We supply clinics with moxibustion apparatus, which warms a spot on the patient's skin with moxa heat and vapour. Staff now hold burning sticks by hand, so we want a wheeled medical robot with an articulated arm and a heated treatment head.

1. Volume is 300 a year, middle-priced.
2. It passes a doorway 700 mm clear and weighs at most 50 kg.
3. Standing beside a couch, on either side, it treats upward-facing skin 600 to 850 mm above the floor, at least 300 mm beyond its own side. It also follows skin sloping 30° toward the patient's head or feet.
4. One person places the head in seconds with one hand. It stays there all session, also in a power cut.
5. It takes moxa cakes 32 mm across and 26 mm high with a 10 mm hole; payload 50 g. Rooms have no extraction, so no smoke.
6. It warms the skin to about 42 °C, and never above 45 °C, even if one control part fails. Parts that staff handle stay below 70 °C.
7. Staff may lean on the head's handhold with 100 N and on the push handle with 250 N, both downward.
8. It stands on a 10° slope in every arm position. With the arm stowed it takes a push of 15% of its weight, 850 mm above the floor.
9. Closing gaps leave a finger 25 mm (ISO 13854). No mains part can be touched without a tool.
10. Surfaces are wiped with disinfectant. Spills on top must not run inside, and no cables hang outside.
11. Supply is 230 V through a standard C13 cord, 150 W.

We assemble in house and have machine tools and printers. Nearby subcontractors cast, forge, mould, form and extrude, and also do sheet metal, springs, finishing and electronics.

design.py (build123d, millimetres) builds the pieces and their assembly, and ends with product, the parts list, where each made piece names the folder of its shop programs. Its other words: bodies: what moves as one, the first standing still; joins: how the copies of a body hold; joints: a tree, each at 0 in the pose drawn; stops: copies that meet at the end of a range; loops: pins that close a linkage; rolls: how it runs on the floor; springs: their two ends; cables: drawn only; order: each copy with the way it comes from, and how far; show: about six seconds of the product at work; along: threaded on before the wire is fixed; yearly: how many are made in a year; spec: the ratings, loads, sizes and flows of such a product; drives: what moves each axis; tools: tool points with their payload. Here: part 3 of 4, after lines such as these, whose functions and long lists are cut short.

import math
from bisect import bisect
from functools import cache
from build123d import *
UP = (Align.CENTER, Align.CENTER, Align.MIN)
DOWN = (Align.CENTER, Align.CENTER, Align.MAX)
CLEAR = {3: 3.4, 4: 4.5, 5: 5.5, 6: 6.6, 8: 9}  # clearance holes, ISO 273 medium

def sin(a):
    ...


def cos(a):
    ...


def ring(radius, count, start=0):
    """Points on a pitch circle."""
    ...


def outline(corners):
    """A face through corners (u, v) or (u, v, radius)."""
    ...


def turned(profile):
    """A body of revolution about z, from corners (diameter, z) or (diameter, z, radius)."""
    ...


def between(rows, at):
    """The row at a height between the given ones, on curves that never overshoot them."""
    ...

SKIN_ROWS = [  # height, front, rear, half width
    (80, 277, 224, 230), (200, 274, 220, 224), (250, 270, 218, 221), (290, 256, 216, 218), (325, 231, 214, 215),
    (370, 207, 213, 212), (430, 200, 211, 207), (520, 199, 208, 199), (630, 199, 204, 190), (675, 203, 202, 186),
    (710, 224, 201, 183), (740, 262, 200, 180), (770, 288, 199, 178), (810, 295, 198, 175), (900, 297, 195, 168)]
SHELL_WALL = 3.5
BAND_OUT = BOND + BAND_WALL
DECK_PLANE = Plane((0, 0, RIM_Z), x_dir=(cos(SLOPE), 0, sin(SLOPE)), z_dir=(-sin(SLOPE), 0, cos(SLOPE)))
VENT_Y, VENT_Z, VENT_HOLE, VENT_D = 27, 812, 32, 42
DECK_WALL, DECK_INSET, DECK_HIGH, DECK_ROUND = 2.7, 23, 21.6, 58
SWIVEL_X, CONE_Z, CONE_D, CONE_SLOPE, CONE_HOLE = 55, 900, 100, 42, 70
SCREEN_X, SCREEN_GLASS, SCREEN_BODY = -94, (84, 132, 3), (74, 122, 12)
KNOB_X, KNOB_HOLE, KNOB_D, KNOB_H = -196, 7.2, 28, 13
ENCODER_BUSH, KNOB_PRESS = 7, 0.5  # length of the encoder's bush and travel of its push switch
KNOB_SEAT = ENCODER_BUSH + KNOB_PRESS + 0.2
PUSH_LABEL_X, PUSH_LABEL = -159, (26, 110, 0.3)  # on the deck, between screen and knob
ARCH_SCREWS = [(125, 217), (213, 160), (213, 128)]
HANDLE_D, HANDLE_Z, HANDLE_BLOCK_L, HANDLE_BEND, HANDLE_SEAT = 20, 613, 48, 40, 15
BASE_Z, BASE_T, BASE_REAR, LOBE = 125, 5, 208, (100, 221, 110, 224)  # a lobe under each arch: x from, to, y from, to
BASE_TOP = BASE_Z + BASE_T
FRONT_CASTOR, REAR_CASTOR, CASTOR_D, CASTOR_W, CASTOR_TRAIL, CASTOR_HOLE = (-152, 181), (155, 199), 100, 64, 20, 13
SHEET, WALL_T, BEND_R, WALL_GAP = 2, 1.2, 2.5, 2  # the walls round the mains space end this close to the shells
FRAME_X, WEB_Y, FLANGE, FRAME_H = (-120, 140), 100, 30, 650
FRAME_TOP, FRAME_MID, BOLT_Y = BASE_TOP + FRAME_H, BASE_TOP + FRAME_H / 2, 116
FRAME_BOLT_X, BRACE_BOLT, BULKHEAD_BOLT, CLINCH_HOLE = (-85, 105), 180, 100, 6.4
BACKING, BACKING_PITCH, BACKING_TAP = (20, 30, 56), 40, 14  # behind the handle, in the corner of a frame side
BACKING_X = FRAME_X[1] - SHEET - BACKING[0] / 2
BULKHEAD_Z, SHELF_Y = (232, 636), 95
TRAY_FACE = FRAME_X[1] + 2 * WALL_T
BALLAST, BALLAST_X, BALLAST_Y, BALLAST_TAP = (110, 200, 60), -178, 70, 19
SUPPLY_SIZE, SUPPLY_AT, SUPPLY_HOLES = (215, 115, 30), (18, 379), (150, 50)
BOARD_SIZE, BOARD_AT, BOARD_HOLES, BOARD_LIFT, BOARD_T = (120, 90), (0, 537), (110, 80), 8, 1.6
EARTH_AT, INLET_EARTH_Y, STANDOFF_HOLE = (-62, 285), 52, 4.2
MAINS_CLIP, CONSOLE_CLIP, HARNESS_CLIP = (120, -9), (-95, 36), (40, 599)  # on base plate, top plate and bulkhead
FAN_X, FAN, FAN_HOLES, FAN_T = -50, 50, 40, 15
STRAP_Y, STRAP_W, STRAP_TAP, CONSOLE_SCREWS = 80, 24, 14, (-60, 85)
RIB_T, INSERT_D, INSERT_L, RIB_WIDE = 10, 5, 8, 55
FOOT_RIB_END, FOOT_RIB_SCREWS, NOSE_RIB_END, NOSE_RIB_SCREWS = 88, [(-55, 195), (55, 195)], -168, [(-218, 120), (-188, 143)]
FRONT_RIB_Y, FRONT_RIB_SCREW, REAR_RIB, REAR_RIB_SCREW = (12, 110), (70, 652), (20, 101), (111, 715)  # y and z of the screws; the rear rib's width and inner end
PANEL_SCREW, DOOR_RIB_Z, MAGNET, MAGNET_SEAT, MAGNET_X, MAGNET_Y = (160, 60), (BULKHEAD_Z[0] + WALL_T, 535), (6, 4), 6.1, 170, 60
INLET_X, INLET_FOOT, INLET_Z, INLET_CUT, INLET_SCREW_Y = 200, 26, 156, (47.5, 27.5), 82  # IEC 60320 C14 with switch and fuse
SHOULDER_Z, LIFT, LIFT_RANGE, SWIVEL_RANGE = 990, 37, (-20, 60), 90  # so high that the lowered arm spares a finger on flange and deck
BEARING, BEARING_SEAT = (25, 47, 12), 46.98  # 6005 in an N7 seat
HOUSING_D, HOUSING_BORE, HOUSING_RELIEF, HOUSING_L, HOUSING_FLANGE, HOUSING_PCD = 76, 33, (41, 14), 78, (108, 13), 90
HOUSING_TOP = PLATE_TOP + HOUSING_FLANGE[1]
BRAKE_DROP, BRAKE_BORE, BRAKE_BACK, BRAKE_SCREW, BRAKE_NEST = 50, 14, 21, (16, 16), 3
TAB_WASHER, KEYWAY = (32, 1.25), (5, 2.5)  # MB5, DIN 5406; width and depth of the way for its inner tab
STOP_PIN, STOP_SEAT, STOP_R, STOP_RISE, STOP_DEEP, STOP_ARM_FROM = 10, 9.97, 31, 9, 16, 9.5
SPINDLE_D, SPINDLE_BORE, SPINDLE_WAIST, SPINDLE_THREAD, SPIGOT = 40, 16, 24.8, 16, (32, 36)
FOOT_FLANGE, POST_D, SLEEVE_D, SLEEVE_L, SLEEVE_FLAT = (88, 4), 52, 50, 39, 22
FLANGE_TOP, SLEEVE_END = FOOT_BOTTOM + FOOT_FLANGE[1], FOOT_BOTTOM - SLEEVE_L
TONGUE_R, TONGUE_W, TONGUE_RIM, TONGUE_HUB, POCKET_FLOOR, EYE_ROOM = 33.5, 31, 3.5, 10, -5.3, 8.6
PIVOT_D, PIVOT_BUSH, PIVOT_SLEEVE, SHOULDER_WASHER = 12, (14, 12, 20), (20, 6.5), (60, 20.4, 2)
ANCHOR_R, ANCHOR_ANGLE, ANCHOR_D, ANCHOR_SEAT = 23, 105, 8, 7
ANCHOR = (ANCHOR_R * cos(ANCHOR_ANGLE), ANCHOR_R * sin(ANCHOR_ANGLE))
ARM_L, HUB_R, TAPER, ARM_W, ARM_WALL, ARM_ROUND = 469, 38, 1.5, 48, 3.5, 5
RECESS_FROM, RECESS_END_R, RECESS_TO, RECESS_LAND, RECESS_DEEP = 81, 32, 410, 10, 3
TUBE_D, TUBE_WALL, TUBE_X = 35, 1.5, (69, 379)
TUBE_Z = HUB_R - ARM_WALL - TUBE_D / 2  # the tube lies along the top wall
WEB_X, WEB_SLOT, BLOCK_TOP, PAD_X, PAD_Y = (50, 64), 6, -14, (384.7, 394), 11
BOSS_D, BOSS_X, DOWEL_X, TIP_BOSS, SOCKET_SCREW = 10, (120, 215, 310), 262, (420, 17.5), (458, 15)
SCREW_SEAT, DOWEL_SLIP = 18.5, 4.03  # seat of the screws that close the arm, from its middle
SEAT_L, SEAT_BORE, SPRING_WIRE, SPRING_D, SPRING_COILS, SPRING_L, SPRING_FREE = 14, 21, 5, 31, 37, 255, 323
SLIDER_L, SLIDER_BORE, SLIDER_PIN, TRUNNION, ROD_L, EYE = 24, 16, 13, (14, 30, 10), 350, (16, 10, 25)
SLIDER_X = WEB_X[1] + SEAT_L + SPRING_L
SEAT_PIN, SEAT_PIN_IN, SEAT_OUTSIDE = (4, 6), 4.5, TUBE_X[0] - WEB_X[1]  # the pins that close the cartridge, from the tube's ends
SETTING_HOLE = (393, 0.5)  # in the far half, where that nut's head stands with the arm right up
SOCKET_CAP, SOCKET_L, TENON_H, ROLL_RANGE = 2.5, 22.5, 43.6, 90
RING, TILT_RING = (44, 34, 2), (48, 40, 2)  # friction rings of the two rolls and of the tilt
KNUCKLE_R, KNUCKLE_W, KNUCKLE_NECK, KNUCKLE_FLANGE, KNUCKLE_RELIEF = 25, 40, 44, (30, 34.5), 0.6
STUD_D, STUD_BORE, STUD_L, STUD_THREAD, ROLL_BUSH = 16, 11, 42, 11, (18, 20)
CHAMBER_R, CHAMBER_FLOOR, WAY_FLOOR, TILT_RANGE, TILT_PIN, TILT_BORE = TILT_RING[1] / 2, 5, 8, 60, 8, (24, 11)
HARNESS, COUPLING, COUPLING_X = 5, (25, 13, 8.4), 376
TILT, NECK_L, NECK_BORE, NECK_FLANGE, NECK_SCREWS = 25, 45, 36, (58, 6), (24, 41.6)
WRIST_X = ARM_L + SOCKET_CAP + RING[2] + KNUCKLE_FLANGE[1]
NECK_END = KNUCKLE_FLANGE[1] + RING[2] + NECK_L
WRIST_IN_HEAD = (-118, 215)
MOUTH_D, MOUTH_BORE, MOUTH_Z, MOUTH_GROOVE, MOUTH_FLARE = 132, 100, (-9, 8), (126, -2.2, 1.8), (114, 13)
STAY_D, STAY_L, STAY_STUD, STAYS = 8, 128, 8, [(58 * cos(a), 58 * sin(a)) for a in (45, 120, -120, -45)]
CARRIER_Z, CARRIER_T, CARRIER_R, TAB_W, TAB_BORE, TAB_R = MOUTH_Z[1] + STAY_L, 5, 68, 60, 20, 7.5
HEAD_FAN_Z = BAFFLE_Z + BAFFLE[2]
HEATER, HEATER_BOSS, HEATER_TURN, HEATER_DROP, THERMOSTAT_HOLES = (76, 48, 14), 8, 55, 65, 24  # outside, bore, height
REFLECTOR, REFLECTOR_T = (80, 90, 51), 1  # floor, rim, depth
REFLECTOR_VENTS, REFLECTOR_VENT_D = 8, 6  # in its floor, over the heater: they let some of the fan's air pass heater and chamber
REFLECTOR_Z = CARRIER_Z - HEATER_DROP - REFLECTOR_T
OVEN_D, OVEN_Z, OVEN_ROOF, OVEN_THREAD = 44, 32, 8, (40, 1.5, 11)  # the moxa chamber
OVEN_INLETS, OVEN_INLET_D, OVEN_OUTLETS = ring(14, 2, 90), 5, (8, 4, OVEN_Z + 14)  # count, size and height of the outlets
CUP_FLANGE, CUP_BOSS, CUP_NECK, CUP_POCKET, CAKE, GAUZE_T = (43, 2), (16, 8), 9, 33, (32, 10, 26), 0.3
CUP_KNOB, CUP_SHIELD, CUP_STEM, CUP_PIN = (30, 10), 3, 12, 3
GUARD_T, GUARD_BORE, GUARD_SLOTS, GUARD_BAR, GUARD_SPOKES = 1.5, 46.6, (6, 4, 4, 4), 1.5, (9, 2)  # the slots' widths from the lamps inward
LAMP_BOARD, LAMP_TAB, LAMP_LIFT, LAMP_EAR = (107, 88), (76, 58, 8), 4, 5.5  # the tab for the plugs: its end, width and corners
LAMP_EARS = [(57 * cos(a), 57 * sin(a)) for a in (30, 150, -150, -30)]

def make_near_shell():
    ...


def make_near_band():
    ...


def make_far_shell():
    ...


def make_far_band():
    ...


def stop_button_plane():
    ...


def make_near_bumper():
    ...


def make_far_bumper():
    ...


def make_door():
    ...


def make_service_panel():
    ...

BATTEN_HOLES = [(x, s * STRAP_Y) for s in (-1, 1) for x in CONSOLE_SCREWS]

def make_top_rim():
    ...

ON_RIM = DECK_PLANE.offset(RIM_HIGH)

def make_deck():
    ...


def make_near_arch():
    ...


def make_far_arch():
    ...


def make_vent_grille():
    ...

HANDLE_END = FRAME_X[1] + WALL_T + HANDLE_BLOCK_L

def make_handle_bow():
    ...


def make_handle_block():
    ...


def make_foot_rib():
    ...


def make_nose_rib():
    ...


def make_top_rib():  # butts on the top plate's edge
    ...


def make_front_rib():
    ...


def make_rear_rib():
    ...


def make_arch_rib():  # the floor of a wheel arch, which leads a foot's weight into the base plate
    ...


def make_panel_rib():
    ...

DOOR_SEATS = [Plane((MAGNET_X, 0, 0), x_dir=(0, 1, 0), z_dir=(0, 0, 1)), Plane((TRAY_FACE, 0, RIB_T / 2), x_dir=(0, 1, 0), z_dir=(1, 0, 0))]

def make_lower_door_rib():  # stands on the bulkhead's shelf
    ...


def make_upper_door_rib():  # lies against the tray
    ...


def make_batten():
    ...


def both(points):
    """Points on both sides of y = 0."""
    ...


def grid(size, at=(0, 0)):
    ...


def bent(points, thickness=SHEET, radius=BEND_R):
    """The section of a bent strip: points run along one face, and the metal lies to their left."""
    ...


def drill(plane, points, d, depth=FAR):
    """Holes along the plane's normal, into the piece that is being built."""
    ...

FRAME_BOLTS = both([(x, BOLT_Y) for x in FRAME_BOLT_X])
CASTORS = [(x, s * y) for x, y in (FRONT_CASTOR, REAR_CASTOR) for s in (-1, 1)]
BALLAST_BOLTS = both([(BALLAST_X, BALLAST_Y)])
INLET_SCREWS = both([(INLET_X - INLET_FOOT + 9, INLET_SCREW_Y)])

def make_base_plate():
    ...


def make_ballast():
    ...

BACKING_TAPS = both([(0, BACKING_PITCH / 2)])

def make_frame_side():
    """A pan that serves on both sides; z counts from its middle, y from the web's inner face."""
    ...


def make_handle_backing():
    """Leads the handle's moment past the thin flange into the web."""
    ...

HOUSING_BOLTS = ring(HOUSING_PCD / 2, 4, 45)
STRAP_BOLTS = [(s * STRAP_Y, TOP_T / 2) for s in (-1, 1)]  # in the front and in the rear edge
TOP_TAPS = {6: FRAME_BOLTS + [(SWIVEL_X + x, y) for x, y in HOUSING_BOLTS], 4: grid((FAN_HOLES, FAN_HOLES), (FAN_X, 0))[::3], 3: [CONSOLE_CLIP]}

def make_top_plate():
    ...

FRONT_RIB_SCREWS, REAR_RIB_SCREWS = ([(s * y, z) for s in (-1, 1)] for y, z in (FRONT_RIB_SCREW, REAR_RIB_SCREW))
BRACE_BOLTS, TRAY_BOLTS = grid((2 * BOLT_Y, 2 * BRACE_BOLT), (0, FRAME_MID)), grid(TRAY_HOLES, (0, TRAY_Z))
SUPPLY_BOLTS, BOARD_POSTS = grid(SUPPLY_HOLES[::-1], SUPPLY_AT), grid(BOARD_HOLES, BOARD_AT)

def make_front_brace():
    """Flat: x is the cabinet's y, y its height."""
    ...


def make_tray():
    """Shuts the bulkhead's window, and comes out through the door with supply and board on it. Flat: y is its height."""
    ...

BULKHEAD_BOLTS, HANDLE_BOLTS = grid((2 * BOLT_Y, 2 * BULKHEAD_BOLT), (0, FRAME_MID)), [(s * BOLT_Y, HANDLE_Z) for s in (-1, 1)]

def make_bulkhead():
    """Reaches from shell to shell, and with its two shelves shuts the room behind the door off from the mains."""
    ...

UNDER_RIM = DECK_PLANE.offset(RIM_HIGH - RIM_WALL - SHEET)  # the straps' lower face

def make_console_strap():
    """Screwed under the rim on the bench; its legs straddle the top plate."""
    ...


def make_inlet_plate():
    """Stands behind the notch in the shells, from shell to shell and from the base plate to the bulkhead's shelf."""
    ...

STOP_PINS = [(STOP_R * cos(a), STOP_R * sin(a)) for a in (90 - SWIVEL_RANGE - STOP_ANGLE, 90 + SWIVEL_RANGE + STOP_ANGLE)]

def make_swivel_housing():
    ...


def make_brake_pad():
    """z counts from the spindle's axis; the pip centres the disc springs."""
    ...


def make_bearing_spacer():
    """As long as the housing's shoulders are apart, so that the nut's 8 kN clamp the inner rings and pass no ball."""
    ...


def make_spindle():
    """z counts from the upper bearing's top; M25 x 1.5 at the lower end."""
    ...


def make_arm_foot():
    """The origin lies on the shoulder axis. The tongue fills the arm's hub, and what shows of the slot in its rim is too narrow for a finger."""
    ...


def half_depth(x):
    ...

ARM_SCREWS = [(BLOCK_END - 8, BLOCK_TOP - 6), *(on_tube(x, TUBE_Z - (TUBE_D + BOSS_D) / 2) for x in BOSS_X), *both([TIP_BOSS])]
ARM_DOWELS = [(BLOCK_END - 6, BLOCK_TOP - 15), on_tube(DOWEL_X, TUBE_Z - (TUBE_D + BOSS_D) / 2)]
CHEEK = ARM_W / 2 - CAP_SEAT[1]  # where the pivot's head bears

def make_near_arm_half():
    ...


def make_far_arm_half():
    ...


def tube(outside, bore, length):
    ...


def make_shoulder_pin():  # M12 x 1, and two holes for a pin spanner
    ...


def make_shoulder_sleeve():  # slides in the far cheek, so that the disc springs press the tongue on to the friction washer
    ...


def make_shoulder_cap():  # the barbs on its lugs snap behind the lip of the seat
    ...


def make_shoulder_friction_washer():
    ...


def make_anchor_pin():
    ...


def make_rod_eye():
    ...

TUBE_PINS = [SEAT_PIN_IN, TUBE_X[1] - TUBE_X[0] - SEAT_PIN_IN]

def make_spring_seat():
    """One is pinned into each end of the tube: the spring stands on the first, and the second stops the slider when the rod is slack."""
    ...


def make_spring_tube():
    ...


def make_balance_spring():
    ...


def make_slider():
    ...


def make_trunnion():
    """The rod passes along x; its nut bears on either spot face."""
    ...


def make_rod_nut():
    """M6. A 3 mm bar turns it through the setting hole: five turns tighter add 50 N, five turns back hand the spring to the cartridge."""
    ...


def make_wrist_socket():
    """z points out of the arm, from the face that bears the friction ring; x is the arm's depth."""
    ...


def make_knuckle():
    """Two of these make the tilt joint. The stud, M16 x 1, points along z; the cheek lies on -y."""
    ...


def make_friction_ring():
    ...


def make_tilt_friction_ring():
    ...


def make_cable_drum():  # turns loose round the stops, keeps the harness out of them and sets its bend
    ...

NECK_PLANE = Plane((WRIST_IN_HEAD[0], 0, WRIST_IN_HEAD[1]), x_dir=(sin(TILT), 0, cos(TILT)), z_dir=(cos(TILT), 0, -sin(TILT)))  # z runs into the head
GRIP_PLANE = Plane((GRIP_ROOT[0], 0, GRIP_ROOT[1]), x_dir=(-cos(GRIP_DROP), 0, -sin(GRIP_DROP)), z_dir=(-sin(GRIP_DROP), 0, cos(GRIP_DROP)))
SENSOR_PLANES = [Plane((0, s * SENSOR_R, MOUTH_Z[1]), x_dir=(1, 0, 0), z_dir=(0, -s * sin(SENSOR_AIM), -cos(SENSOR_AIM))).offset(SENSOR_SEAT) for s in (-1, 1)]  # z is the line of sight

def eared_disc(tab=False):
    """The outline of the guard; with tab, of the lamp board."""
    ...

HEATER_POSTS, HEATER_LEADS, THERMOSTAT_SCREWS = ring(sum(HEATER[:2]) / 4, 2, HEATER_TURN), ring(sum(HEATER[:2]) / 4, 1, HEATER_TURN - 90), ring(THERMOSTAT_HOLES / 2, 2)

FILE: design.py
def bowl_line(size):
    """The inside of a spun bowl (radius, z), from the middle of its floor to its rim."""
    floor, rim, depth = size
    return [(0, 0), (floor / 2, 0), (rim / 2, depth)]


def bowl(size, thickness, radius):
    section = bent(bowl_line(size)[::-1], thickness, radius)
    with BuildPart(mode=Mode.PRIVATE) as spun:
        revolve(Plane.XZ * section, Axis.Z)
    return spun.part


HEATER_VENTS = ring(sum(HEATER[:2]) / 4, REFLECTOR_VENTS, HEATER_TURN + 180 / REFLECTOR_VENTS)
REFLECTOR_HOLES, SPINNING_HOLE = [(HEATER_POSTS, CLEAR[4]), (HEATER_LEADS, 10), (THERMOSTAT_SCREWS, CLEAR[3]), (OVEN_INLETS, OVEN_INLET_D), (HEATER_VENTS, REFLECTOR_VENT_D)], 5


def make_reflector():
    with BuildPart() as reflector:
        add(bowl(REFLECTOR, REFLECTOR_T, 5))
        for points, d in (*REFLECTOR_HOLES, ([(0, 0)], SPINNING_HOLE)):
            add(drill(Plane.XY.offset(-2), [(x, -y) for x, y in points], d, 3), mode=Mode.SUBTRACT)  # it hangs mouth down
    return reflector.part


OVEN_BORE, OVEN_CEILING = OVEN_THREAD[0] - OVEN_THREAD[1], REFLECTOR_Z - OVEN_ROOF
OVEN_OUT = [(OVEN_D - 0.6, OVEN_Z), (OVEN_D, OVEN_Z + 0.3), (OVEN_D, REFLECTOR_Z - 0.5), (OVEN_D - 1, REFLECTOR_Z)]


def make_moxa_chamber():  # air comes in through its roof, and leaves with the vapour below the heater
    (thread_d, _, thread_l), (count, d, z) = OVEN_THREAD, OVEN_OUTLETS
    with BuildPart() as chamber:
        add(turned(OVEN_OUT + [(0, REFLECTOR_Z), (0, OVEN_CEILING), (OVEN_BORE, OVEN_CEILING), (OVEN_BORE, OVEN_Z + thread_l), (thread_d, OVEN_Z + thread_l), (thread_d, OVEN_Z)]))
        for points, size in ((THERMOSTAT_SCREWS, 3), (OVEN_INLETS, OVEN_INLET_D)):
            add(drill(Plane.XY.offset(OVEN_CEILING), points, size), mode=Mode.SUBTRACT)
        for x, y in ring(1, count, 180 / count):
            add(drill(Plane((0, 0, z), z_dir=(x, y, 0)), [(0, 0)], d), mode=Mode.SUBTRACT)
    return chamber.part


CUP_RELIEF, CUP_END = (OVEN_THREAD[0] - 2.2, 2), -CUP_FLANGE[1] - CUP_BOSS[1]
CUP_PIN_Z, CUP_FACE = CUP_END + CUP_BOSS[1] / 2 - 0.5, MOUTH_Z[1] - OVEN_Z
CUP_OUT = [(OVEN_THREAD[0] - 1.6, CUP_NECK), (OVEN_THREAD[0], CUP_NECK - 0.8), (OVEN_THREAD[0], CUP_RELIEF[1]), CUP_RELIEF, (CUP_RELIEF[0], 0), (CUP_FLANGE[0], 0), (CUP_FLANGE[0], -CUP_FLANGE[1]),
           (CUP_BOSS[0], -CUP_FLANGE[1]), (CUP_BOSS[0], CUP_END)]
CUP_KNOB_OUT = [(CUP_STEM - 1, -CUP_FLANGE[1]), (CUP_STEM - 0.05, -CUP_FLANGE[1] - 0.5), (CUP_STEM - 0.05, CUP_FACE + CUP_SHIELD, 2), (CUP_FLANGE[0], CUP_FACE + CUP_SHIELD), (CUP_FLANGE[0], CUP_FACE),
                (CUP_KNOB[0], CUP_FACE), (CUP_KNOB[0], CUP_FACE - CUP_KNOB[1] + 1), (CUP_KNOB[0] - 2, CUP_FACE - CUP_KNOB[1])]


def make_moxa_cup():  # its floor is closed; steel grows less than the chamber's aluminium, so the thread is 0.02 freer when hot
    with BuildPart() as cup:
        add(turned([(0, 0), (CUP_POCKET, 0), (CUP_POCKET, CUP_NECK), *CUP_OUT, (CUP_STEM, CUP_END), (CUP_STEM, -CUP_FLANGE[1]), (0, -CUP_FLANGE[1])]))
        add(drill(Plane.XZ.offset(-CUP_BOSS[0]), [(0, CUP_PIN_Z)], CUP_PIN), mode=Mode.SUBTRACT)
    return cup.part


def make_cup_knob():  # its shield shuts the guard; shield and knurled grip stay under 65 C at full power
    with BuildPart() as knob:
        add(turned([(0, CUP_KNOB_OUT[0][1]), *CUP_KNOB_OUT, (0, CUP_KNOB_OUT[-1][1])]))
        add(drill(Plane.XZ.offset(-CUP_STEM), [(0, CUP_PIN_Z)], CUP_PIN), mode=Mode.SUBTRACT)
    return knob.part


# ---------------------------------------------------------------- circuit boards
CONTROL_PLUGS = {"supply": (34, -36), "harness": (30, 35), "stop": (10, 36), "fan": (-4, 36), "knob": (-22, 36), "screen": (-41, 36)}
LAMP_PLUGS = {"harness": (70, 0), "heater": (56, 0), "fan": (56, 15), "skin": (68, 18), "limit": (68, -18)}


def make_control_board():
    with BuildPart() as board:
        with BuildSketch():
            RectangleRounded(*BOARD_SIZE, 3)
            with Locations(grid(BOARD_HOLES)):
                Circle(1.6, mode=Mode.SUBTRACT)
        extrude(amount=BOARD_T)
    return board.part


def make_lamp_board():
    disc = eared_disc(tab=True)
    with BuildPart() as board:
        with BuildSketch():
            add(disc)
            Circle(LAMP_BOARD[1] / 2, mode=Mode.SUBTRACT)
            with Locations(LAMP_EARS):
                Circle(1.6, mode=Mode.SUBTRACT)
        extrude(amount=BOARD_T)
    return board.part


# ---------------------------------------------------------------- bought: fasteners, bushes and bearings
CAP_HEAD = {4: (7, 4, 3), 5: (8.5, 5, 4), 6: (10, 6, 5), 8: (13, 8, 6)}  # ISO 4762: diameter, height, key
BUTTON_HEAD = {3: (5.7, 1.65, 2), 4: (7.6, 2.2, 2.5), 5: (9.5, 2.75, 3), 6: (10.5, 3.3, 4)}  # ISO 7380
NUTS = {"M4": (4, 7, 3.2), "M5": (5, 8, 2.5), "M6": (6, 10, 5.2), "M12": (12, 18, 10.8), "M7x0.75": (7, 10, 2), "M8x1": (8, 13, 4), "M12x1": (12, 18, 6)}
BRAKE_DISC, SHOULDER_DISC, TILT_DISC = (12.5, 6.2, 0.7, 0.8), (28, 12.2, 1, 1.4), (18, 8.2, 1, 1.15)  # DIN 2093: outside, bore, thickness, height as fitted
WRIST_DISC, WRIST_WAYS = (31.5, 16.3, 0.8, 1.45), (1, 1, -1, -1, 1, 1)  # three nested pairs, pressed by 1.2 in all
NECK_DISC, NECK_WAYS = (*WRIST_DISC[:3], 1.35), (1, -1, 1, -1, 1)  # five single ones, pressed by 2.5 in all
ROLL_SPRINGS, ROLL_NUT = len(NECK_WAYS) * NECK_DISC[3], (26, 8)  # both stacks are this high
GRIP_WASHER, ROLL_WASHER, TILT_WASHER, LOCK_WASHER = (9, 4.3, 0.8), (32, 18, 1.5), (20, 10, 1.5), (7.6, 4.1, 0.9)
LUG_T, CLIP_R, CLIP_Z, CLIP_FOOT = 0.75, 9, 3.5, 2


def prism(flats, height, z=0):
    with BuildPart(mode=Mode.PRIVATE) as bar:
        with BuildSketch(Plane.XY.offset(z)):
            RegularPolygon(flats / 2, 6, major_radius=False)
        extrude(amount=height)
    return bar.part


def screw(d, length, head, key):
    high, lead = head[-1][1], min(0.12 * d, 0.6)
    with BuildPart() as part:
        add(turned([(0, -length), (d - 2 * lead, -length), (d, lead - length), (d, 0), *head, (0, high)]))
        add(prism(key, high, 0.45 * high), mode=Mode.SUBTRACT)
    return part.part


@cache
def make_cap_screw(d, length):
    across, high, key = CAP_HEAD[d]
    return screw(d, length, [(across, 0), (across, 0.9 * high), (0.9 * across, high)], key)


@cache
def make_button_screw(d, length):
    across, high, key = BUTTON_HEAD[d]
    return screw(d, length, [(across, 0), (across, 0.15 * high), (0.8 * across, 0.6 * high), (1.25 * key, high)], key)


@cache
def make_tapping_screw(d, length):
    with BuildPart() as part:
        add(turned([(0, -length), (0.2 * d, -length), (d, 0.8 * d - length), (d, 0), (1.9 * d, 0), (1.9 * d, 0.48 * d), (1.3 * d, 0.83 * d), (0, 0.83 * d)]))
        with Locations((0, 0, 0.83 * d)):
            for turn in (0, 90):
                Box(d, 0.2 * d, 0.8 * d, rotation=(0, 0, turn), mode=Mode.SUBTRACT)
    return part.part


@cache
def make_nut(size):
    d, flats, high = NUTS[size]
    edge = min(0.06 * flats, high / 4)
    with BuildPart() as nut:
        add(prism(flats, high))
        add(turned([(d, 0), (flats, 0), (1.16 * flats, edge), (1.16 * flats, high - edge), (flats, high), (d, high)]), mode=Mode.INTERSECT)
    return nut.part


@cache
def make_pin(d, length):
    lead = min(0.1 * d, length / 20)
    return turned([(0, 0), (d - 2 * lead, 0), (d, lead), (d, length - lead), (d - 2 * lead, length), (0, length)])


@cache
def make_sleeve(outside, bore, length):
    """Washers, wrapped bushes, bearing rings and clinch standoffs."""
    return tube(outside, bore, length)


def make_rod():
    return turned([(0, 0), (6, 0), (6, 0.6 - ROD_L), (4.8, -ROD_L), (0, -ROD_L)])


@cache
def make_insert():
    return turned([(4, 0), (INSERT_D, 0), (INSERT_D, -INSERT_L), (4, -INSERT_L)])


@cache
def make_clinch_nut():
    return turned([(5, -0.9), (CLINCH_HOLE, -0.9), (CLINCH_HOLE, 0), (8.7, 0), (8.7, 2), (5, 2)])


@cache
def make_spacer(length):
    with BuildPart() as spacer:
        add(prism(7, length))
        Cylinder(2, min(length, 10), align=UP, mode=Mode.SUBTRACT)
        with Locations((0, 0, length)):
            Cylinder(2, min(length, 10), align=DOWN, mode=Mode.SUBTRACT)
    return spacer.part


@cache
def make_flanged_bush():
    outside, length, flange = PIVOT_BUSH
    return turned([(PIVOT_D, 1), (flange, 1), (flange, 0), (outside, 0), (outside, 1.6 - length), (outside - 0.4, 1 - length), (PIVOT_D, 1 - length)])


@cache
def make_disc_spring(outside, bore, thickness, height):
    return turned([(outside, 0), (outside, thickness), (bore, height), (bore, height - thickness)])


def make_bearing_nut():  # KM5
    with BuildPart() as nut:
        add(turned([(BEARING[0], 0), (32, 0), (38, -1.7), (38, -7), (BEARING[0], -7)]))
        with PolarLocations(19, 4):
            Box(4, 5, 20, mode=Mode.SUBTRACT)
    return nut.part


@cache
def make_roll_nut():
    d, high = ROLL_NUT
    with BuildPart() as nut:
        add(turned([(STUD_D, 0), (d - 5, 0), (d, 0.8), (d, high - 2), (d - 5, high - 2), (d - 5, high, 1), (STUD_D, high)]))
        with PolarLocations(d / 2, 4):
            Box(4, 4.2, 2 * high, mode=Mode.SUBTRACT)
    return nut.part


def make_tab_washer():
    rim, thickness = TAB_WASHER
    hook = outline([(rim / 2 - 1, 0), (17 + thickness, 0), (17 + thickness, -6), (17, -6), (17, -thickness), (rim / 2 - 1, -thickness)])
    with BuildPart() as washer:
        with BuildSketch():
            Circle(rim / 2)
            Circle(BEARING[0] / 2 + 0.1, mode=Mode.SUBTRACT)
            with Locations((BEARING[0] / 2, 0)):
                Rectangle(4, KEYWAY[0] - 0.1)
        extrude(amount=-thickness)
        extrude(Plane.XZ * hook, KEYWAY[0] / 2 - 0.05, both=True)
    return washer.part


def make_brake_screw():
    d, length = BRAKE_SCREW
    with BuildPart() as part:
        add(turned([(0, -length), (d - 1.2, -length), (d, 0.6 - length), (d, 0), (0, 0)]))
        add(prism(8, 6.2, -6.2), mode=Mode.SUBTRACT)
    return part.part


@cache
def make_cable_clip():
    """The cable runs along y."""
    with BuildPart() as clip:
        with BuildSketch(Plane.XZ):
            with Locations((-4.5, 0)):
                Rectangle(CLIP_R + 4.5, CLIP_FOOT, align=(Align.MIN, Align.MIN))
            with Locations((CLIP_R, CLIP_Z)):
                Circle(CLIP_Z)
                Circle(HARNESS / 2, mode=Mode.SUBTRACT)
        extrude(amount=4.5, both=True)
        Hole(CLEAR[3] / 2)
    return clip.part


TIE_SPAN = (STAY_D + HARNESS) / 2


def make_cable_tie():
    """Round a stay at the origin, and the harness on its -x side."""
    def loop_face(out):
        big, small, lean = STAY_D / 2 + out, HARNESS / 2 + out, math.degrees(math.asin((STAY_D - HARNESS) / 2 / TIE_SPAN))
        with BuildSketch(mode=Mode.PRIVATE) as face:
            Circle(big)
            with Locations((-TIE_SPAN, 0)):
                Circle(small)
            half = [(-big * sin(lean), big * cos(lean)), (-TIE_SPAN - small * sin(lean), small * cos(lean))]
            Polygon(*half, *[(x, -y) for x, y in half[::-1]], align=None)
        return face.sketch
    outside, inside = loop_face(1), loop_face(0)
    with BuildPart() as tie:
        extrude(outside, 1.25, both=True)
        with Locations((0, -STAY_D / 2 - 2.2, 0)):
            Box(4, 4, 4.5)
        extrude(inside, 3, both=True, mode=Mode.SUBTRACT)
    return tie.part


# ---------------------------------------------------------------- bought: castor (the seat lies on z = 0, the wheels trail toward +x)
CASTOR_AXLE, CASTOR_STEM, CASTOR_COLLAR, CASTOR_GAP, CASTOR_HUB = CASTOR_D / 2 - BASE_Z, (12, 22), 5, 14, 74
AXLE = Location((CASTOR_TRAIL, 0, CASTOR_AXLE), (90, 0, 0))


@cache
def make_castor_stem():
    d, length = CASTOR_STEM
    with BuildPart() as stem:
        add(turned([(0, length), (d - 2, length), (d, length - 1), (d, -45), (0, -45)]))
        add(prism(19, CASTOR_COLLAR, -CASTOR_COLLAR))
    return stem.part


@cache
def make_castor_hood():
    top, tip = -CASTOR_COLLAR, CASTOR_TRAIL + 78
    pedal = outline([(0, top - 3), (50, top - 5, 30), (tip - 20, top - 15, 20), (tip, top - 11), (tip, top - 15), (tip - 20, top - 20, 20), (50, top - 14, 30), (0, top - 16)])
    with BuildPart() as hood:
        with BuildSketch(Plane.XZ):
            add(pedal)
        extrude(amount=17, both=True)
        add(turned([(0, top), (40, top, 3), (40, top - 50, 10), (0, top - 50)]))
        with Locations(AXLE):
            Cylinder(CASTOR_D / 2 - 4, CASTOR_GAP)
            with Locations([(0, 0, s * (CASTOR_GAP + CASTOR_W) / 2) for s in (-1, 1)]):
                Cylinder(CASTOR_D / 2 + 1.5, CASTOR_W, mode=Mode.SUBTRACT)
            Cylinder(5.05, CASTOR_W, mode=Mode.SUBTRACT)
        Cylinder(CASTOR_STEM[0] / 2 + 0.05, 45.2, align=DOWN, mode=Mode.SUBTRACT)
    return hood.part


@cache
def make_castor_hub():
    """Both discs and their axle, along z."""
    half = [(10, CASTOR_GAP / 2 + 0.2), (CASTOR_HUB, CASTOR_GAP / 2 + 0.2), (CASTOR_HUB, CASTOR_W / 2), (CASTOR_HUB - 8, CASTOR_W / 2 + 2), (0, CASTOR_W / 2 + 2)]
    return turned([(d, -z) for d, z in half[::-1]] + half)


@cache
def make_castor_tyre():
    half = (CASTOR_W - CASTOR_GAP) / 4 - 0.25
    return turned([(CASTOR_HUB, -half), (CASTOR_D, -half, 5), (CASTOR_D, half, 5), (CASTOR_HUB, half)])


# ---------------------------------------------------------------- bought: electrics
SUPPLY_TERMINALS = [(SUPPLY_SIZE[0] / 2 - 8.5, -49.75 + 9.5 * k, SUPPLY_SIZE[2] - 10.5) for k in range(9)]  # L, N, earth, 3 x 0 V, 3 x 24 V


def make_supply():
    length, wide, high = SUPPLY_SIZE
    with BuildPart() as supply:
        Box(length, wide, high, align=UP)
        with Locations((length / 2, 0, 1.5)):
            Box(34, wide, high, align=UP, mode=Mode.SUBTRACT)
        with Locations((length / 2 - 9.5, SUPPLY_TERMINALS[4][1], 0)):
            Box(15, 87, high - 13, align=UP)
        with Locations(SUPPLY_TERMINALS):
            Cylinder(3.3, 3, align=DOWN)
        with Locations([(x, 0, high) for x in range(-90, 80, 14)]):
            Box(4, wide - 30, 2, mode=Mode.SUBTRACT)
        add(drill(Plane.XY, grid(SUPPLY_HOLES), 4, 5), mode=Mode.SUBTRACT)
    return supply.part


INLET_PINS, ROCKER_Y = [(-7, -15.5), (7, -15.5), (0, -11.5)], 14  # L, N, earth

def make_inlet():
    """IEC 60320 C14; the cord comes from +z."""
    long, short = INLET_CUT
    mouth = outline([(-12.3, -21.8), (12.3, -21.8), (12.3, -10.2), (7.3, -5.2), (-7.3, -5.2), (-12.3, -10.2)])
    barbs = [outline([(s * (short / 2 - 0.5), -WALL_T - 0.1), (s * (short / 2 + 0.7), -WALL_T - 0.1), (s * (short / 2 - 0.5), -WALL_T - 7)]) for s in (-1, 1)]
    with BuildPart() as inlet:
        for size, depth in (((short + 3.5, long + 4, 2), 3), ((short - 0.4, long - 0.4, 2.3), -24)):
            with BuildSketch():
                RectangleRounded(*size)
            extrude(amount=depth)
        with BuildSketch(Plane.XZ):
            add(barbs)
        extrude(amount=4, both=True)
        extrude(Plane.XY.offset(3) * mouth, 16.5, dir=(0, 0, -1), mode=Mode.SUBTRACT)
        with Locations([(*p, -32) for p in INLET_PINS]):
            Box(2, 4, 33.5, align=UP)
        with Locations((0, ROCKER_Y, 3)):
            Box(19.2, 13, 18, mode=Mode.SUBTRACT)
        with Locations((0, 0.3, 3)):  # the fuse drawer
            Box(24, 8, 1, mode=Mode.SUBTRACT)
    return inlet.part


def make_inlet_rocker():
    with BuildPart() as rocker:
        with BuildSketch(Plane.XZ):
            add(outline([(-8.8, 3.2), (0, 1.8), (8.8, 3.2), (8.2, -3), (-8.2, -3)]))
        extrude(amount=6.3, both=True)
    return rocker.part


def make_stop_body():
    return turned([(0, -20), (22, -20), (22, 0), (29.5, 0), (29.5, 11), (18.2, 11), (18.2, 2), (0, 2)])


def make_stop_head():
    return turned([(0, 7), (18, 7), (18, 20), (30, 20), (30, 39, 5), (0, 39)])


def make_stop_contacts():
    with BuildPart() as block:
        with Locations((0, 0, -14)):
            Box(30, 38, 33, align=DOWN)
        Cylinder(11, 20, align=DOWN, mode=Mode.SUBTRACT)
    return block.part


def make_screen():
    with BuildPart() as screen:
        for (long, wide, high), way in ((SCREEN_GLASS, 1), (SCREEN_BODY, -1)):
            with BuildSketch():
                RectangleRounded(long, wide, 8)
            extrude(amount=way * high)
    return screen.part


def make_encoder():
    with BuildPart() as body:
        Box(12, 13.2, 6.5, align=DOWN)
        Cylinder(3.5, ENCODER_BUSH, align=UP)
        with Locations((0, -6, -6)), GridLocations(2.5, 0, 5, 1):  # A, common, B and the switch's two
            Box(0.8, 0.4, 4, align=DOWN)
        with Locations((0, 0, -3 - KNOB_PRESS)):
            Cylinder(2.55, KNOB_SEAT + 3, align=UP, mode=Mode.SUBTRACT)
    return body.part


@cache
def make_encoder_shaft():
    with BuildPart() as shaft:
        add(turned([(0, -3), (5, -3), (5, KNOB_SEAT), (6, KNOB_SEAT), (6, 15), (0, 15)]))
        with Locations((0, 4.5, KNOB_SEAT)):
            Box(6, 6, 10, align=UP, mode=Mode.SUBTRACT)
    return shaft.part


def make_knob():
    """z counts from the encoder's seat."""
    low, shaft = DECK_WALL + 0.8, make_encoder_shaft()
    with BuildPart() as knob:
        add(turned([(0, KNOB_SEAT), (15, KNOB_SEAT), (15, low), (KNOB_D, low), (KNOB_D - 2, low + KNOB_H, 2), (0, low + KNOB_H)]))
        add(shaft, mode=Mode.SUBTRACT)
    return knob.part


def make_push_label():
    """Forbids pushing the cart while the arm is over a couch; its print isn't drawn."""
    long, wide, high = PUSH_LABEL
    with BuildPart() as label:
        with BuildSketch():
            RectangleRounded(long, wide, 4)
        extrude(amount=high)
    return label.part


FAN_BORE, FAN_HUB, FAN_STRUT = 47.2, 25, 2.2


@cache
def make_fan_frame():  # it blows toward -z
    with BuildPart() as frame:
        with BuildSketch():
            RectangleRounded(FAN, FAN, 4)
            Circle(FAN_BORE / 2, mode=Mode.SUBTRACT)
            with Locations(grid((FAN_HOLES, FAN_HOLES))):
                Circle(2.15, mode=Mode.SUBTRACT)
        extrude(amount=FAN_T)
        with BuildSketch():
            Circle(FAN_HUB / 2)
            with PolarLocations(18, 3):
                Rectangle(12.5, 3.8)
        extrude(amount=FAN_STRUT)
    return frame.part


@cache
def make_fan_rotor():
    with BuildPart() as rotor:
        with Locations((0, 0, (FAN_T + FAN_STRUT) / 2)):
            with PolarLocations(17, 7):
                Box(10.5, 10, 1, rotation=(45, 0, 0))
            Cylinder(FAN_HUB / 2, FAN_T - FAN_STRUT - 0.4)
    return rotor.part


def make_ring_terminal():
    with BuildPart() as terminal:
        with BuildSketch():
            Circle(4)
            Rectangle(8, 2.8, align=(Align.MIN, Align.CENTER))
            Circle(2.15, mode=Mode.SUBTRACT)
        extrude(amount=LUG_T)
        with Locations((12, 0, 1.65)):
            Cylinder(2.15, 10, rotation=(0, 90, 0))
    return terminal.part


def make_coupling():
    long, wide, high = COUPLING
    with BuildPart() as pair:
        Box(long, wide - 0.8, high - 1.2)
        with Locations((-4, 0, 0)):
            Box(long - 8, wide, high)
        with Locations((4, 0, high / 2)):
            Box(12, 3.4, 5)
    return pair.part


def make_grommet():
    low, high = -3, CARRIER_T + 2
    return turned([(15, low), (TAB_BORE - 1, low), (TAB_BORE + 1.6, 0), (TAB_BORE, 0), (TAB_BORE, CARRIER_T), (25, CARRIER_T), (25, high, 1.5), (15, high)])


def make_heater():
    """A ring that hangs below z = 0 on two studs; its leads leave through a ceramic sleeve."""
    outside, bore, high = HEATER
    with BuildPart() as heater:
        add(turned([(bore, -HEATER_BOSS - high, 2), (outside, -HEATER_BOSS - high, 2), (outside, -HEATER_BOSS, 1), (bore, -HEATER_BOSS, 1)]))
        with Locations(HEATER_POSTS):
            Cylinder(5, HEATER_BOSS, align=DOWN)
            Cylinder(2, 8, align=UP)
        with Locations([(*p, -HEATER_BOSS) for p in HEATER_LEADS]):
            Cylinder(4, HEATER_BOSS + 8, align=UP)
    return heater.part


def make_thermometer():  # a TO-39 can with a potted lead; it looks along z
    return turned([(0, -7), (7, -7), (7, -0.5), (9.1, -0.5), (9.1, 0), (8.2, 0), (8.2, 6.2), (4, 6.2), (4, 5.7), (0, 5.7)])


def make_thermostat():
    with BuildPart() as thermostat:
        with BuildSketch():
            SlotOverall(32, 8)
            with GridLocations(THERMOSTAT_HOLES, 0, 2, 1):
                Circle(CLEAR[3] / 2, mode=Mode.SUBTRACT)
        extrude(amount=0.7)
        add(turned([(0, 0), (17, 0), (17, 2), (15, 2), (15, 11), (0, 11)]))
        with GridLocations(12, 0, 2, 1):
            Box(0.8, 6.3, 20, align=UP)
    return thermostat.part


def make_ash_screen():  # a cup of fine gauze that springs out against the chamber's wall and covers all its holes; its mesh isn't drawn
    low, inside = OVEN_Z + OVEN_THREAD[2], OVEN_BORE - 2 * GAUZE_T
    return turned([(inside, low), (OVEN_BORE + 0.3, low), (OVEN_BORE + 0.3, OVEN_CEILING, 1.3), (0, OVEN_CEILING), (0, OVEN_CEILING - GAUZE_T), (inside, OVEN_CEILING - GAUZE_T, 1)])


# ---------------------------------------------------------------- where the pieces stand
X, Y, Z = Vector(1, 0, 0), Vector(0, 1, 0), Vector(0, 0, 1)
HERE, OVER = Location(), Rot(180, 0, 0)


def facing(point, way):
    """A place whose z points that way."""
    return Location(Plane(point, z_dir=way))


def spot(place, x=0, y=0, z=0):
    return [round(v, 3) for v in (place * Pos(x, y, z)).position]


def heading(place, x=0, y=0, z=0):
    return [round(v, 5) for v in (place * Pos(x, y, z)).position - place.position]


def on(place, points, z=0, turn=HERE):
    return [place * Pos(*p, z) * turn for p in points]


def either_side(z):
    """The places of a flat rib that is drawn for the far side, and turned over for the near one."""
    return Pos(0, 0, z + RIB_T) * OVER, Pos(0, 0, z)


CASTOR_AT = [Location((x, y, BASE_Z), (0, 0, 180 if x < 0 else 0)) for x, y in CASTORS]
SIDES = [Pos(0, 0, FRAME_MID) * turn * Pos(0, WEB_Y, 0) for turn in (OVER, HERE)]
BACKINGS = [side * Pos(BACKING_X, SHEET + BACKING[1] / 2, s * (HANDLE_Z - FRAME_MID)) for side, s in zip(SIDES, (-1, 1))]
BRACE, BULKHEAD, INLET_WALL = (Location(Plane.YZ.offset(x)) for x in (FRAME_X[0] - SHEET, FRAME_X[1], INLET_X))
TRAY = Location(Plane((TRAY_FACE, 0, 0), x_dir=-Y, z_dir=-X))
SUPPLY = TRAY * Location((*SUPPLY_AT, WALL_T), (0, 0, -90))
BOARD = TRAY * Pos(*BOARD_AT, BOARD_LIFT)
EARTH_STUDS = [TRAY * Location((*EARTH_AT, 0), (0, 0, -90)), INLET_WALL * Location((INLET_EARTH_Y, INLET_Z, WALL_T), (0, 180, 0))]
EARTHS = [p * Pos(0, 0, WALL_T + NUTS["M4"][2]) for p in EARTH_STUDS]
LUGS = [p * Location((0, 0, k * LUG_T), (0, 0, 45 * k)) for p in EARTHS for k in (0, 1)]
CLIP_POST = Location(Plane((FRAME_X[1] + WALL_T, *HARNESS_CLIP), x_dir=Z, z_dir=-X))
CLIPS = [Location((*MAINS_CLIP, BASE_TOP), (0, 0, 90)), Location((*CONSOLE_CLIP, FRAME_TOP), (0, 0, 90)) * OVER, CLIP_POST * Pos(0, 0, BOARD_LIFT)]
INLET = INLET_WALL * Location((0, INLET_Z, WALL_T), (0, 0, -90))
CART_FAN = Pos(FAN_X, 0, FRAME_TOP) * OVER
STOP = Location(stop_button_plane())
RIM, DECK = Location(DECK_PLANE), Location(ON_RIM)
SCREEN, KNOB = DECK * Pos(SCREEN_X, 0, DECK_HIGH), DECK * Pos(KNOB_X, 0, DECK_HIGH - DECK_WALL)
HEM_SCREWS = both(FOOT_RIB_SCREWS) + both(NOSE_RIB_SCREWS)
INSERTS_AT = (on(HERE, HEM_SCREWS + both(ARCH_SCREWS), BASE_TOP, OVER) + on(BRACE, FRONT_RIB_SCREWS) + on(HERE, both([PANEL_SCREW]), BULKHEAD_Z[1], OVER)
              + on(DECK, BATTEN_HOLES, 0, OVER))
STRAP_SCREWS = [(y, FRAME_TOP + z) for y, z in STRAP_BOLTS]
GRILLE_X = between(SKIN_ROWS, VENT_Z)[1] + BAND_OUT

SWIVEL, SHOULDER = Pos(SWIVEL_X, 0, HOUSING_TOP), Pos(SWIVEL_X, 0, SHOULDER_Z)
BEARINGS = [SWIVEL * Pos(0, 0, z) for z in (-BEARING[2], -HOUSING_L)]
BRAKE = SWIVEL * facing((0, 0, -BRAKE_DROP), X)
ARM = SHOULDER * Rot(0, -LIFT, 0)
PIVOT = ARM * Rot(-90, 0, 0)  # z points to the far side
TUBE = ARM * Rot(0, TAPER, 0) * Pos(0, 0, TUBE_Z) * Rot(0, 90, 0)
ANCHOR_AT, TRUNNION_AT = (SHOULDER * Pos(ANCHOR[0], 0, ANCHOR[1])).position, (TUBE * Pos(0, 0, SLIDER_X + SLIDER_PIN)).position
ROD_SPAN, ROD_START = (TRUNNION_AT - ANCHOR_AT).length, EYE[2] - 11
EYE_AT = Location(Plane(ANCHOR_AT, x_dir=TRUNNION_AT - ANCHOR_AT, z_dir=Y))
ROD = EYE_AT * Rot(0, 90, 0)
SETTING_CAP = ARM * facing((SETTING_HOLE[0], ARM_W / 2 - RECESS_DEEP, SETTING_HOLE[1]), Y)
COUPLING_AT = ARM * Pos(COUPLING_X, 0, ARM_WALL / cos(TAPER) - half_depth(COUPLING_X)) * Rot(0, -TAPER, 0) * Pos(0, 0, COUPLING[2] / 2)
SOCKET = ARM * Pos(ARM_L + SOCKET_CAP, 0, 0) * Rot(0, 90, 0)
WRIST = ARM * Pos(WRIST_X, 0, 0)
KNUCKLES = [WRIST * Rot(0, -90, 0), WRIST * Rot(0, 90 + TILT, 0) * Rot(0, 0, 180)]
NECK = KNUCKLES[1] * Pos(0, 0, KNUCKLE_FLANGE[1] + RING[2]) * Rot(0, 180, 0)
PIVOT_STACK = TONGUE_W / 2 + 1 + PIVOT_SLEEVE[1]
HINGE = WRIST * Rot(-90, 0, 0)  # z points to the far side
ROLL_STACK = KNUCKLE_FLANGE[1] + RING[2] + SOCKET_L
HEAD = WRIST * Pos(-WRIST_IN_HEAD[0], 0, -WRIST_IN_HEAD[1])
TAB = HEAD * Location(NECK_PLANE.offset(NECK_END))
HEATER_AT = HEAD * Pos(0, 0, REFLECTOR_Z)
THERMOSTAT = HEATER_AT * Pos(0, 0, REFLECTOR_T)
HEAD_FAN = HEAD * Location((0, 0, HEAD_FAN_Z), (0, 0, 45))
GUARD = HEAD * Pos(0, 0, MOUTH_Z[1])
LAMPS = GUARD * Pos(0, 0, GUARD_T + LAMP_LIFT + BOARD_T) * OVER
SENSORS = [HEAD * Location(seat) for seat in SENSOR_PLANES]
GRIP, CUP_AT = HEAD * Location(GRIP_PLANE), HEAD * Pos(0, 0, OVEN_Z)
TIE = HEAD * Pos(*STAYS[0], 95)


def stack(place, z, disc, *ways):
    """Disc springs from z up; 1: the outer edge lies below, -1: above. Like neighbours are nested."""
    places = []
    for k, way in enumerate(ways):
        z += disc[2] if k and way == ways[k - 1] else disc[3]
        places.append(place * Pos(0, 0, z - disc[3]) if way > 0 else place * Pos(0, 0, z) * OVER)
    return places


if __name__ == "__main__":
    assembly = Compound(children=[
        Pos(0, 0, BASE_Z) * make_base_plate(),  # Base plate-1
        *[p * make_castor_stem() for p in CASTOR_AT],  # Castor stem
        *[p * make_castor_hood() for p in CASTOR_AT],  # Castor hood
        *[p * AXLE * make_castor_hub() for p in CASTOR_AT],  # Castor hub
        *[p * AXLE * Pos(0, 0, s * ((CASTOR_W + CASTOR_GAP) / 4 + 0.25)) * make_castor_tyre() for p in CASTOR_AT for s in (-1, 1)],  # Castor tyre
        *[p * make_nut("M12") for p in on(HERE, CASTORS, BASE_TOP)],  # Castor nut
        Pos(BALLAST_X, 0, BASE_TOP) * make_ballast(),  # Ballast-1
        *[p * make_cap_screw(8, 20) for p in on(HERE, BALLAST_BOLTS, BASE_Z, OVER)],  # Ballast screw
        *[p * make_frame_side() for p in SIDES],  # Frame side
        *[p * make_handle_backing() for p in BACKINGS],  # Handle backing
        *[p * facing((x, -BACKING[1] / 2 - SHEET, z), -Y) * make_button_screw(6, 12) for p in BACKINGS for x, z in BACKING_TAPS],  # Backing screw
        *[p * make_clinch_nut() for p in on(BRACE, BRACE_BOLTS, 2 * SHEET) + on(BULKHEAD, BULKHEAD_BOLTS, -SHEET, OVER) + on(BULKHEAD, TRAY_BOLTS, 0, OVER) + on(BULKHEAD, REAR_RIB_SCREWS, -SHEET, OVER)],  # Clinch nut
        *[p * make_button_screw(6, 12) for p in on(HERE, FRAME_BOLTS, BASE_TOP + SHEET) + on(HERE, FRAME_BOLTS, FRAME_TOP - SHEET, OVER)],  # Frame screw
        Pos(0, 0, FRAME_TOP) * make_top_plate(),  # Top plate-1
        BRACE * make_front_brace(),  # Front brace-1
        TRAY * make_tray(),  # Tray-1
        HERE * make_bulkhead(),  # Bulkhead-1
        *[p * make_button_screw(5, 8) for p in on(BRACE, BRACE_BOLTS, 0, OVER) + on(BULKHEAD, BULKHEAD_BOLTS, WALL_T) + on(TRAY, TRAY_BOLTS, 0, OVER)],  # Wall screw
        SUPPLY * make_supply(),  # Power supply-1
        *[p * make_button_screw(4, 5) for p in on(TRAY, SUPPLY_BOLTS, 0, OVER)],  # Supply screw
        *[p * make_sleeve(STANDOFF_HOLE, 3, BOARD_LIFT) for p in on(TRAY, BOARD_POSTS) + [CLIP_POST]],  # Standoff
        *[p * make_cable_clip() for p in CLIPS],  # Cable clip
        *[p * Pos(0, 0, CLIP_FOOT) * make_button_screw(3, 6) for p in CLIPS],  # Clip screw
        BOARD * make_control_board(),  # Control board-1
        *[p * make_button_screw(3, 6) for p in on(BOARD, grid(BOARD_HOLES), BOARD_T)],  # Board screw
        *[p * OVER * make_button_screw(4, 12) for p in EARTH_STUDS],  # Earth stud
        *[p * Pos(0, 0, z) * make_nut("M4") for p in EARTHS for z in (-NUTS["M4"][2], 2 * LUG_T + LOCK_WASHER[2])],  # Earth nut
        *[p * Pos(0, 0, 2 * LUG_T) * make_sleeve(*LOCK_WASHER) for p in EARTHS],  # Earth lock washer
        *[p * make_ring_terminal() for p in LUGS],  # Earth terminal
        HERE * make_inlet_plate(),  # Inlet plate-1
        *[p * make_button_screw(4, 8) for p in on(HERE, INLET_SCREWS, BASE_TOP + WALL_T)],  # Inlet screw
        INLET * make_inlet(),  # Mains inlet-1
        INLET * Location((0, ROCKER_Y, 2), (0, -9, 0)) * make_inlet_rocker(),  # Mains rocker-1
        *[p * make_fan_frame() for p in (CART_FAN, HEAD_FAN)],  # Fan frame
        *[p * make_fan_rotor() for p in (CART_FAN, HEAD_FAN)],  # Fan rotor
        *[p * make_cap_screw(4, 20) for p in on(HERE, TOP_TAPS[4], FRAME_TOP - FAN_T, OVER)],  # Fan screw
        *[p * make_handle_block() for p in on(BULKHEAD, HANDLE_BOLTS, WALL_T)],  # Handle block
        Pos(HANDLE_END - HANDLE_SEAT, 0, HANDLE_Z) * make_handle_bow(),  # Handle bow-1
        *[p * make_cap_screw(8, 70) for p in on(BULKHEAD, HANDLE_BOLTS, -SHEET - BACKING[0], OVER)],  # Handle screw

        HERE * make_near_shell(),  # Near shell-1
        HERE * make_far_shell(),  # Far shell-1
        HERE * make_near_band(),  # Near band-1
        HERE * make_far_band(),  # Far band-1
        HERE * make_near_bumper(),  # Near bumper-1
        HERE * make_far_bumper(),  # Far bumper-1
        *[facing((GRILLE_X, s * VENT_Y, VENT_Z), X) * make_vent_grille() for s in (-1, 1)],  # Vent grille
        *[p * make_foot_rib() for p in either_side(BASE_TOP)],  # Foot rib
        *[p * make_nose_rib() for p in either_side(BASE_TOP)],  # Nose rib
        *[p * make_top_rib() for p in either_side(FRAME_TOP)],  # Top rib
        *[p * make_front_rib() for p in either_side(FRONT_RIB_SCREW[1] - RIB_T / 2)],  # Front rib
        *[p * make_rear_rib() for p in either_side(REAR_RIB_SCREW[1] - RIB_T / 2)],  # Rear rib
        *[p * make_arch_rib() for p in either_side(BASE_TOP)],  # Arch rib
        *[p * make_insert() for p in INSERTS_AT],  # Insert
        *[p * make_button_screw(4, 12) for p in on(HERE, HEM_SCREWS, BASE_Z, OVER)],  # Foot rib screw
        *[p * make_cap_screw(4, 10) for p in on(BRACE, FRONT_RIB_SCREWS, SHEET)],  # Front rib screw
        *[p * make_cap_screw(5, 25) for p in on(BULKHEAD, REAR_RIB_SCREWS, REAR_RIB[0])],  # Rear rib screw
        STOP * make_stop_body(),  # Stop button body-1
        STOP * make_stop_head(),  # Stop button head-1
        STOP * Pos(0, 0, -SHELL_WALL - 6.4) * make_sleeve(29, 22, 6),  # Stop button nut-1
        STOP * make_stop_contacts(),  # Stop button contacts-1
        HERE * make_near_arch(),  # Near wheel arch-1
        HERE * make_far_arch(),  # Far wheel arch-1
        *[p * make_button_screw(4, 12) for p in on(HERE, both(ARCH_SCREWS), BASE_Z, OVER)],  # Arch screw
        HERE * make_service_panel(),  # Service panel-1
        Pos(0, 0, BULKHEAD_Z[1]) * make_panel_rib(),  # Panel rib-1
        *[p * make_button_screw(4, 8) for p in on(HERE, both([PANEL_SCREW]), BULKHEAD_Z[1] - WALL_T, OVER)],  # Panel screw
        HERE * make_door(),  # Door-1
        Pos(0, 0, DOOR_RIB_Z[0]) * make_lower_door_rib(),  # Lower door rib-1
        Pos(0, 0, DOOR_RIB_Z[1]) * make_upper_door_rib(),  # Upper door rib-1
        *[Pos(0, 0, z) * Location(seats) * Pos(s * MAGNET_Y, 0, 0) * make_pin(*MAGNET) for z, seats in zip(DOOR_RIB_Z, DOOR_SEATS) for s in (-1, 1)],  # Door magnet
        *[Pos(0, s * STRAP_Y, 0) * make_console_strap() for s in (-1, 1)],  # Console strap
        *[p * make_button_screw(5, 12) for p in on(BRACE, STRAP_SCREWS, 0, OVER) + on(BULKHEAD, STRAP_SCREWS, SHEET)],  # Strap screw
        RIM * make_top_rim(),  # Top rim-1
        *[DECK * Pos(sum(CONSOLE_SCREWS) / 2, s * STRAP_Y, 0) * make_batten() for s in (-1, 1)],  # Batten
        *[p * make_button_screw(4, 12) for p in on(Location(UNDER_RIM), BATTEN_HOLES, 0, OVER)],  # Console screw
        DECK * make_deck(),  # Deck-1
        SCREEN * make_screen(),  # Touch screen-1
        KNOB * make_encoder(),  # Encoder-1
        KNOB * make_encoder_shaft(),  # Encoder shaft-1
        KNOB * Pos(0, 0, DECK_WALL) * make_nut("M7x0.75"),  # Encoder nut-1
        KNOB * make_knob(),  # Knob-1
        DECK * Pos(PUSH_LABEL_X, 0, DECK_HIGH) * make_push_label(),  # Push label-1

        SWIVEL * make_swivel_housing(),  # Swivel housing-1
        *[p * make_cap_screw(6, 25) for p in on(SWIVEL, HOUSING_BOLTS)],  # Housing screw
        *[p * make_sleeve(BEARING[1], 32.2, BEARING[2]) for p in BEARINGS],  # Bearing outer ring
        *[p * make_sleeve(32, BEARING[0], BEARING[2]) for p in BEARINGS],  # Bearing inner ring
        BEARINGS[1] * Pos(0, 0, BEARING[2]) * make_bearing_spacer(),  # Bearing spacer-1
        *[p * make_pin(STOP_PIN, 30) for p in on(SWIVEL, STOP_PINS, -STOP_DEEP)],  # Stop pin
        SWIVEL * facing((0, STOP_ARM_FROM, STOP_RISE), Y) * make_pin(STOP_PIN, 24),  # Spindle stop pin-1
        BRAKE * make_brake_pad(),  # Brake pad-1
        *[p * make_disc_spring(*BRAKE_DISC) for p in stack(BRAKE, BRAKE_BACK, BRAKE_DISC, *[-1] * BRAKE_NEST, *[1] * BRAKE_NEST)],  # Brake disc spring
        BRAKE * Pos(0, 0, BRAKE_BACK + 2 * (BRAKE_DISC[3] + (BRAKE_NEST - 1) * BRAKE_DISC[2]) + BRAKE_SCREW[1]) * make_brake_screw(),  # Brake screw-1
        SWIVEL * make_spindle(),  # Spindle-1
        BEARINGS[1] * make_tab_washer(),  # Tab washer-1
        BEARINGS[1] * Pos(0, 0, -TAB_WASHER[1]) * make_bearing_nut(),  # Bearing nut-1
        SHOULDER * make_arm_foot(),  # Arm foot-1
        *[SHOULDER * facing((0, s * SLEEVE_FLAT, SLEEVE_END + SPIGOT[1] / 2), Y * s) * make_cap_screw(5, 12) for s in (-1, 1)],  # Foot screw
        *[SHOULDER * facing((0, s * TONGUE_W / 2, 0), Y * s) * make_flanged_bush() for s in (-1, 1)],  # Shoulder bush
        EYE_AT * Pos(0, 0, POCKET_FLOOR) * make_anchor_pin(),  # Anchor pin-1
        EYE_AT * make_rod_eye(),  # Rod eye-1
        EYE_AT * Pos(0, 0, -EYE[1] / 2) * make_sleeve(ANCHOR_D + 2, ANCHOR_D, EYE[1]),  # Eye bush-1
        ROD * Pos(0, 0, ROD_START + ROD_L) * make_rod(),  # Balance rod-1
        ROD * Pos(0, 0, ROD_SPAN + TRUNNION[2] / 2) * make_rod_nut(),  # Rod nut-1
        EYE_AT * Pos(ROD_SPAN, 0, 0) * make_trunnion(),  # Trunnion-1
        TUBE * Pos(0, 0, SLIDER_X) * make_slider(),  # Slider-1
        TUBE * Pos(0, 0, WEB_X[1] + SEAT_L) * make_balance_spring(),  # Balance spring-1
        *[p * make_spring_seat() for p in (TUBE * Pos(0, 0, WEB_X[1]), TUBE * Pos(0, 0, TUBE_X[1] + SEAT_OUTSIDE) * OVER)],  # Spring seat
        *[TUBE * facing((0, s * (TUBE_D / 2 - 0.2), TUBE_X[0] + z), Y * -s) * make_sleeve(SEAT_PIN[0] + 0.04, 2.4, SEAT_PIN[1]) for z in TUBE_PINS for s in (-1, 1)],  # Seat pin
        TUBE * Pos(0, 0, TUBE_X[0]) * make_spring_tube(),  # Spring tube-1
        ARM * make_near_arm_half(),  # Near arm half-1
        ARM * make_far_arm_half(),  # Far arm half-1
        *[ARM * facing((x, -8, z), Y) * make_pin(4, 16) for x, z in ARM_DOWELS],  # Arm dowel
        *[ARM * facing((x, SCREW_SEAT, z), Y) * make_cap_screw(4, 25) for x, z in ARM_SCREWS],  # Arm screw
        PIVOT * Pos(0, 0, -TUBE_D / 2) * make_shoulder_friction_washer(),  # Shoulder friction washer-1
        PIVOT * Pos(0, 0, -CHEEK) * make_shoulder_pin(),  # Shoulder pin-1
        PIVOT * Pos(0, 0, PIVOT_STACK - PIVOT_SLEEVE[1]) * make_shoulder_sleeve(),  # Shoulder sleeve-1
        *[p * make_disc_spring(*SHOULDER_DISC) for p in stack(PIVOT, PIVOT_STACK, SHOULDER_DISC, -1, 1)],  # Shoulder disc spring
        PIVOT * Pos(0, 0, PIVOT_STACK + 2 * SHOULDER_DISC[3]) * make_nut("M12x1"),  # Shoulder nut-1
        *[PIVOT * turn * Pos(0, 0, ARM_W / 2) * make_shoulder_cap() for turn in (OVER, HERE)],  # Shoulder cap

        SOCKET * make_wrist_socket(),  # Wrist socket-1
        *[ARM * facing((x, ARM_W / 2 - 2.5, z), Y) * make_button_screw(4, 10) for x, z in both([SOCKET_SCREW])],  # Socket screw
        *[p * make_knuckle() for p in KNUCKLES],  # Knuckle
        *[p * make_friction_ring() for p in (SOCKET, NECK)],  # Friction ring
        HINGE * Pos(0, 0, -TILT_RING[2] / 2) * make_tilt_friction_ring(),  # Tilt friction ring-1
        HINGE * Pos(0, 0, -CHAMBER_FLOOR) * make_cable_drum(),  # Cable drum-1
        *[p * Pos(0, 0, -2 - ROLL_BUSH[1]) * make_sleeve(ROLL_BUSH[0], STUD_D, ROLL_BUSH[1]) for p in (SOCKET, NECK)],  # Roll bush
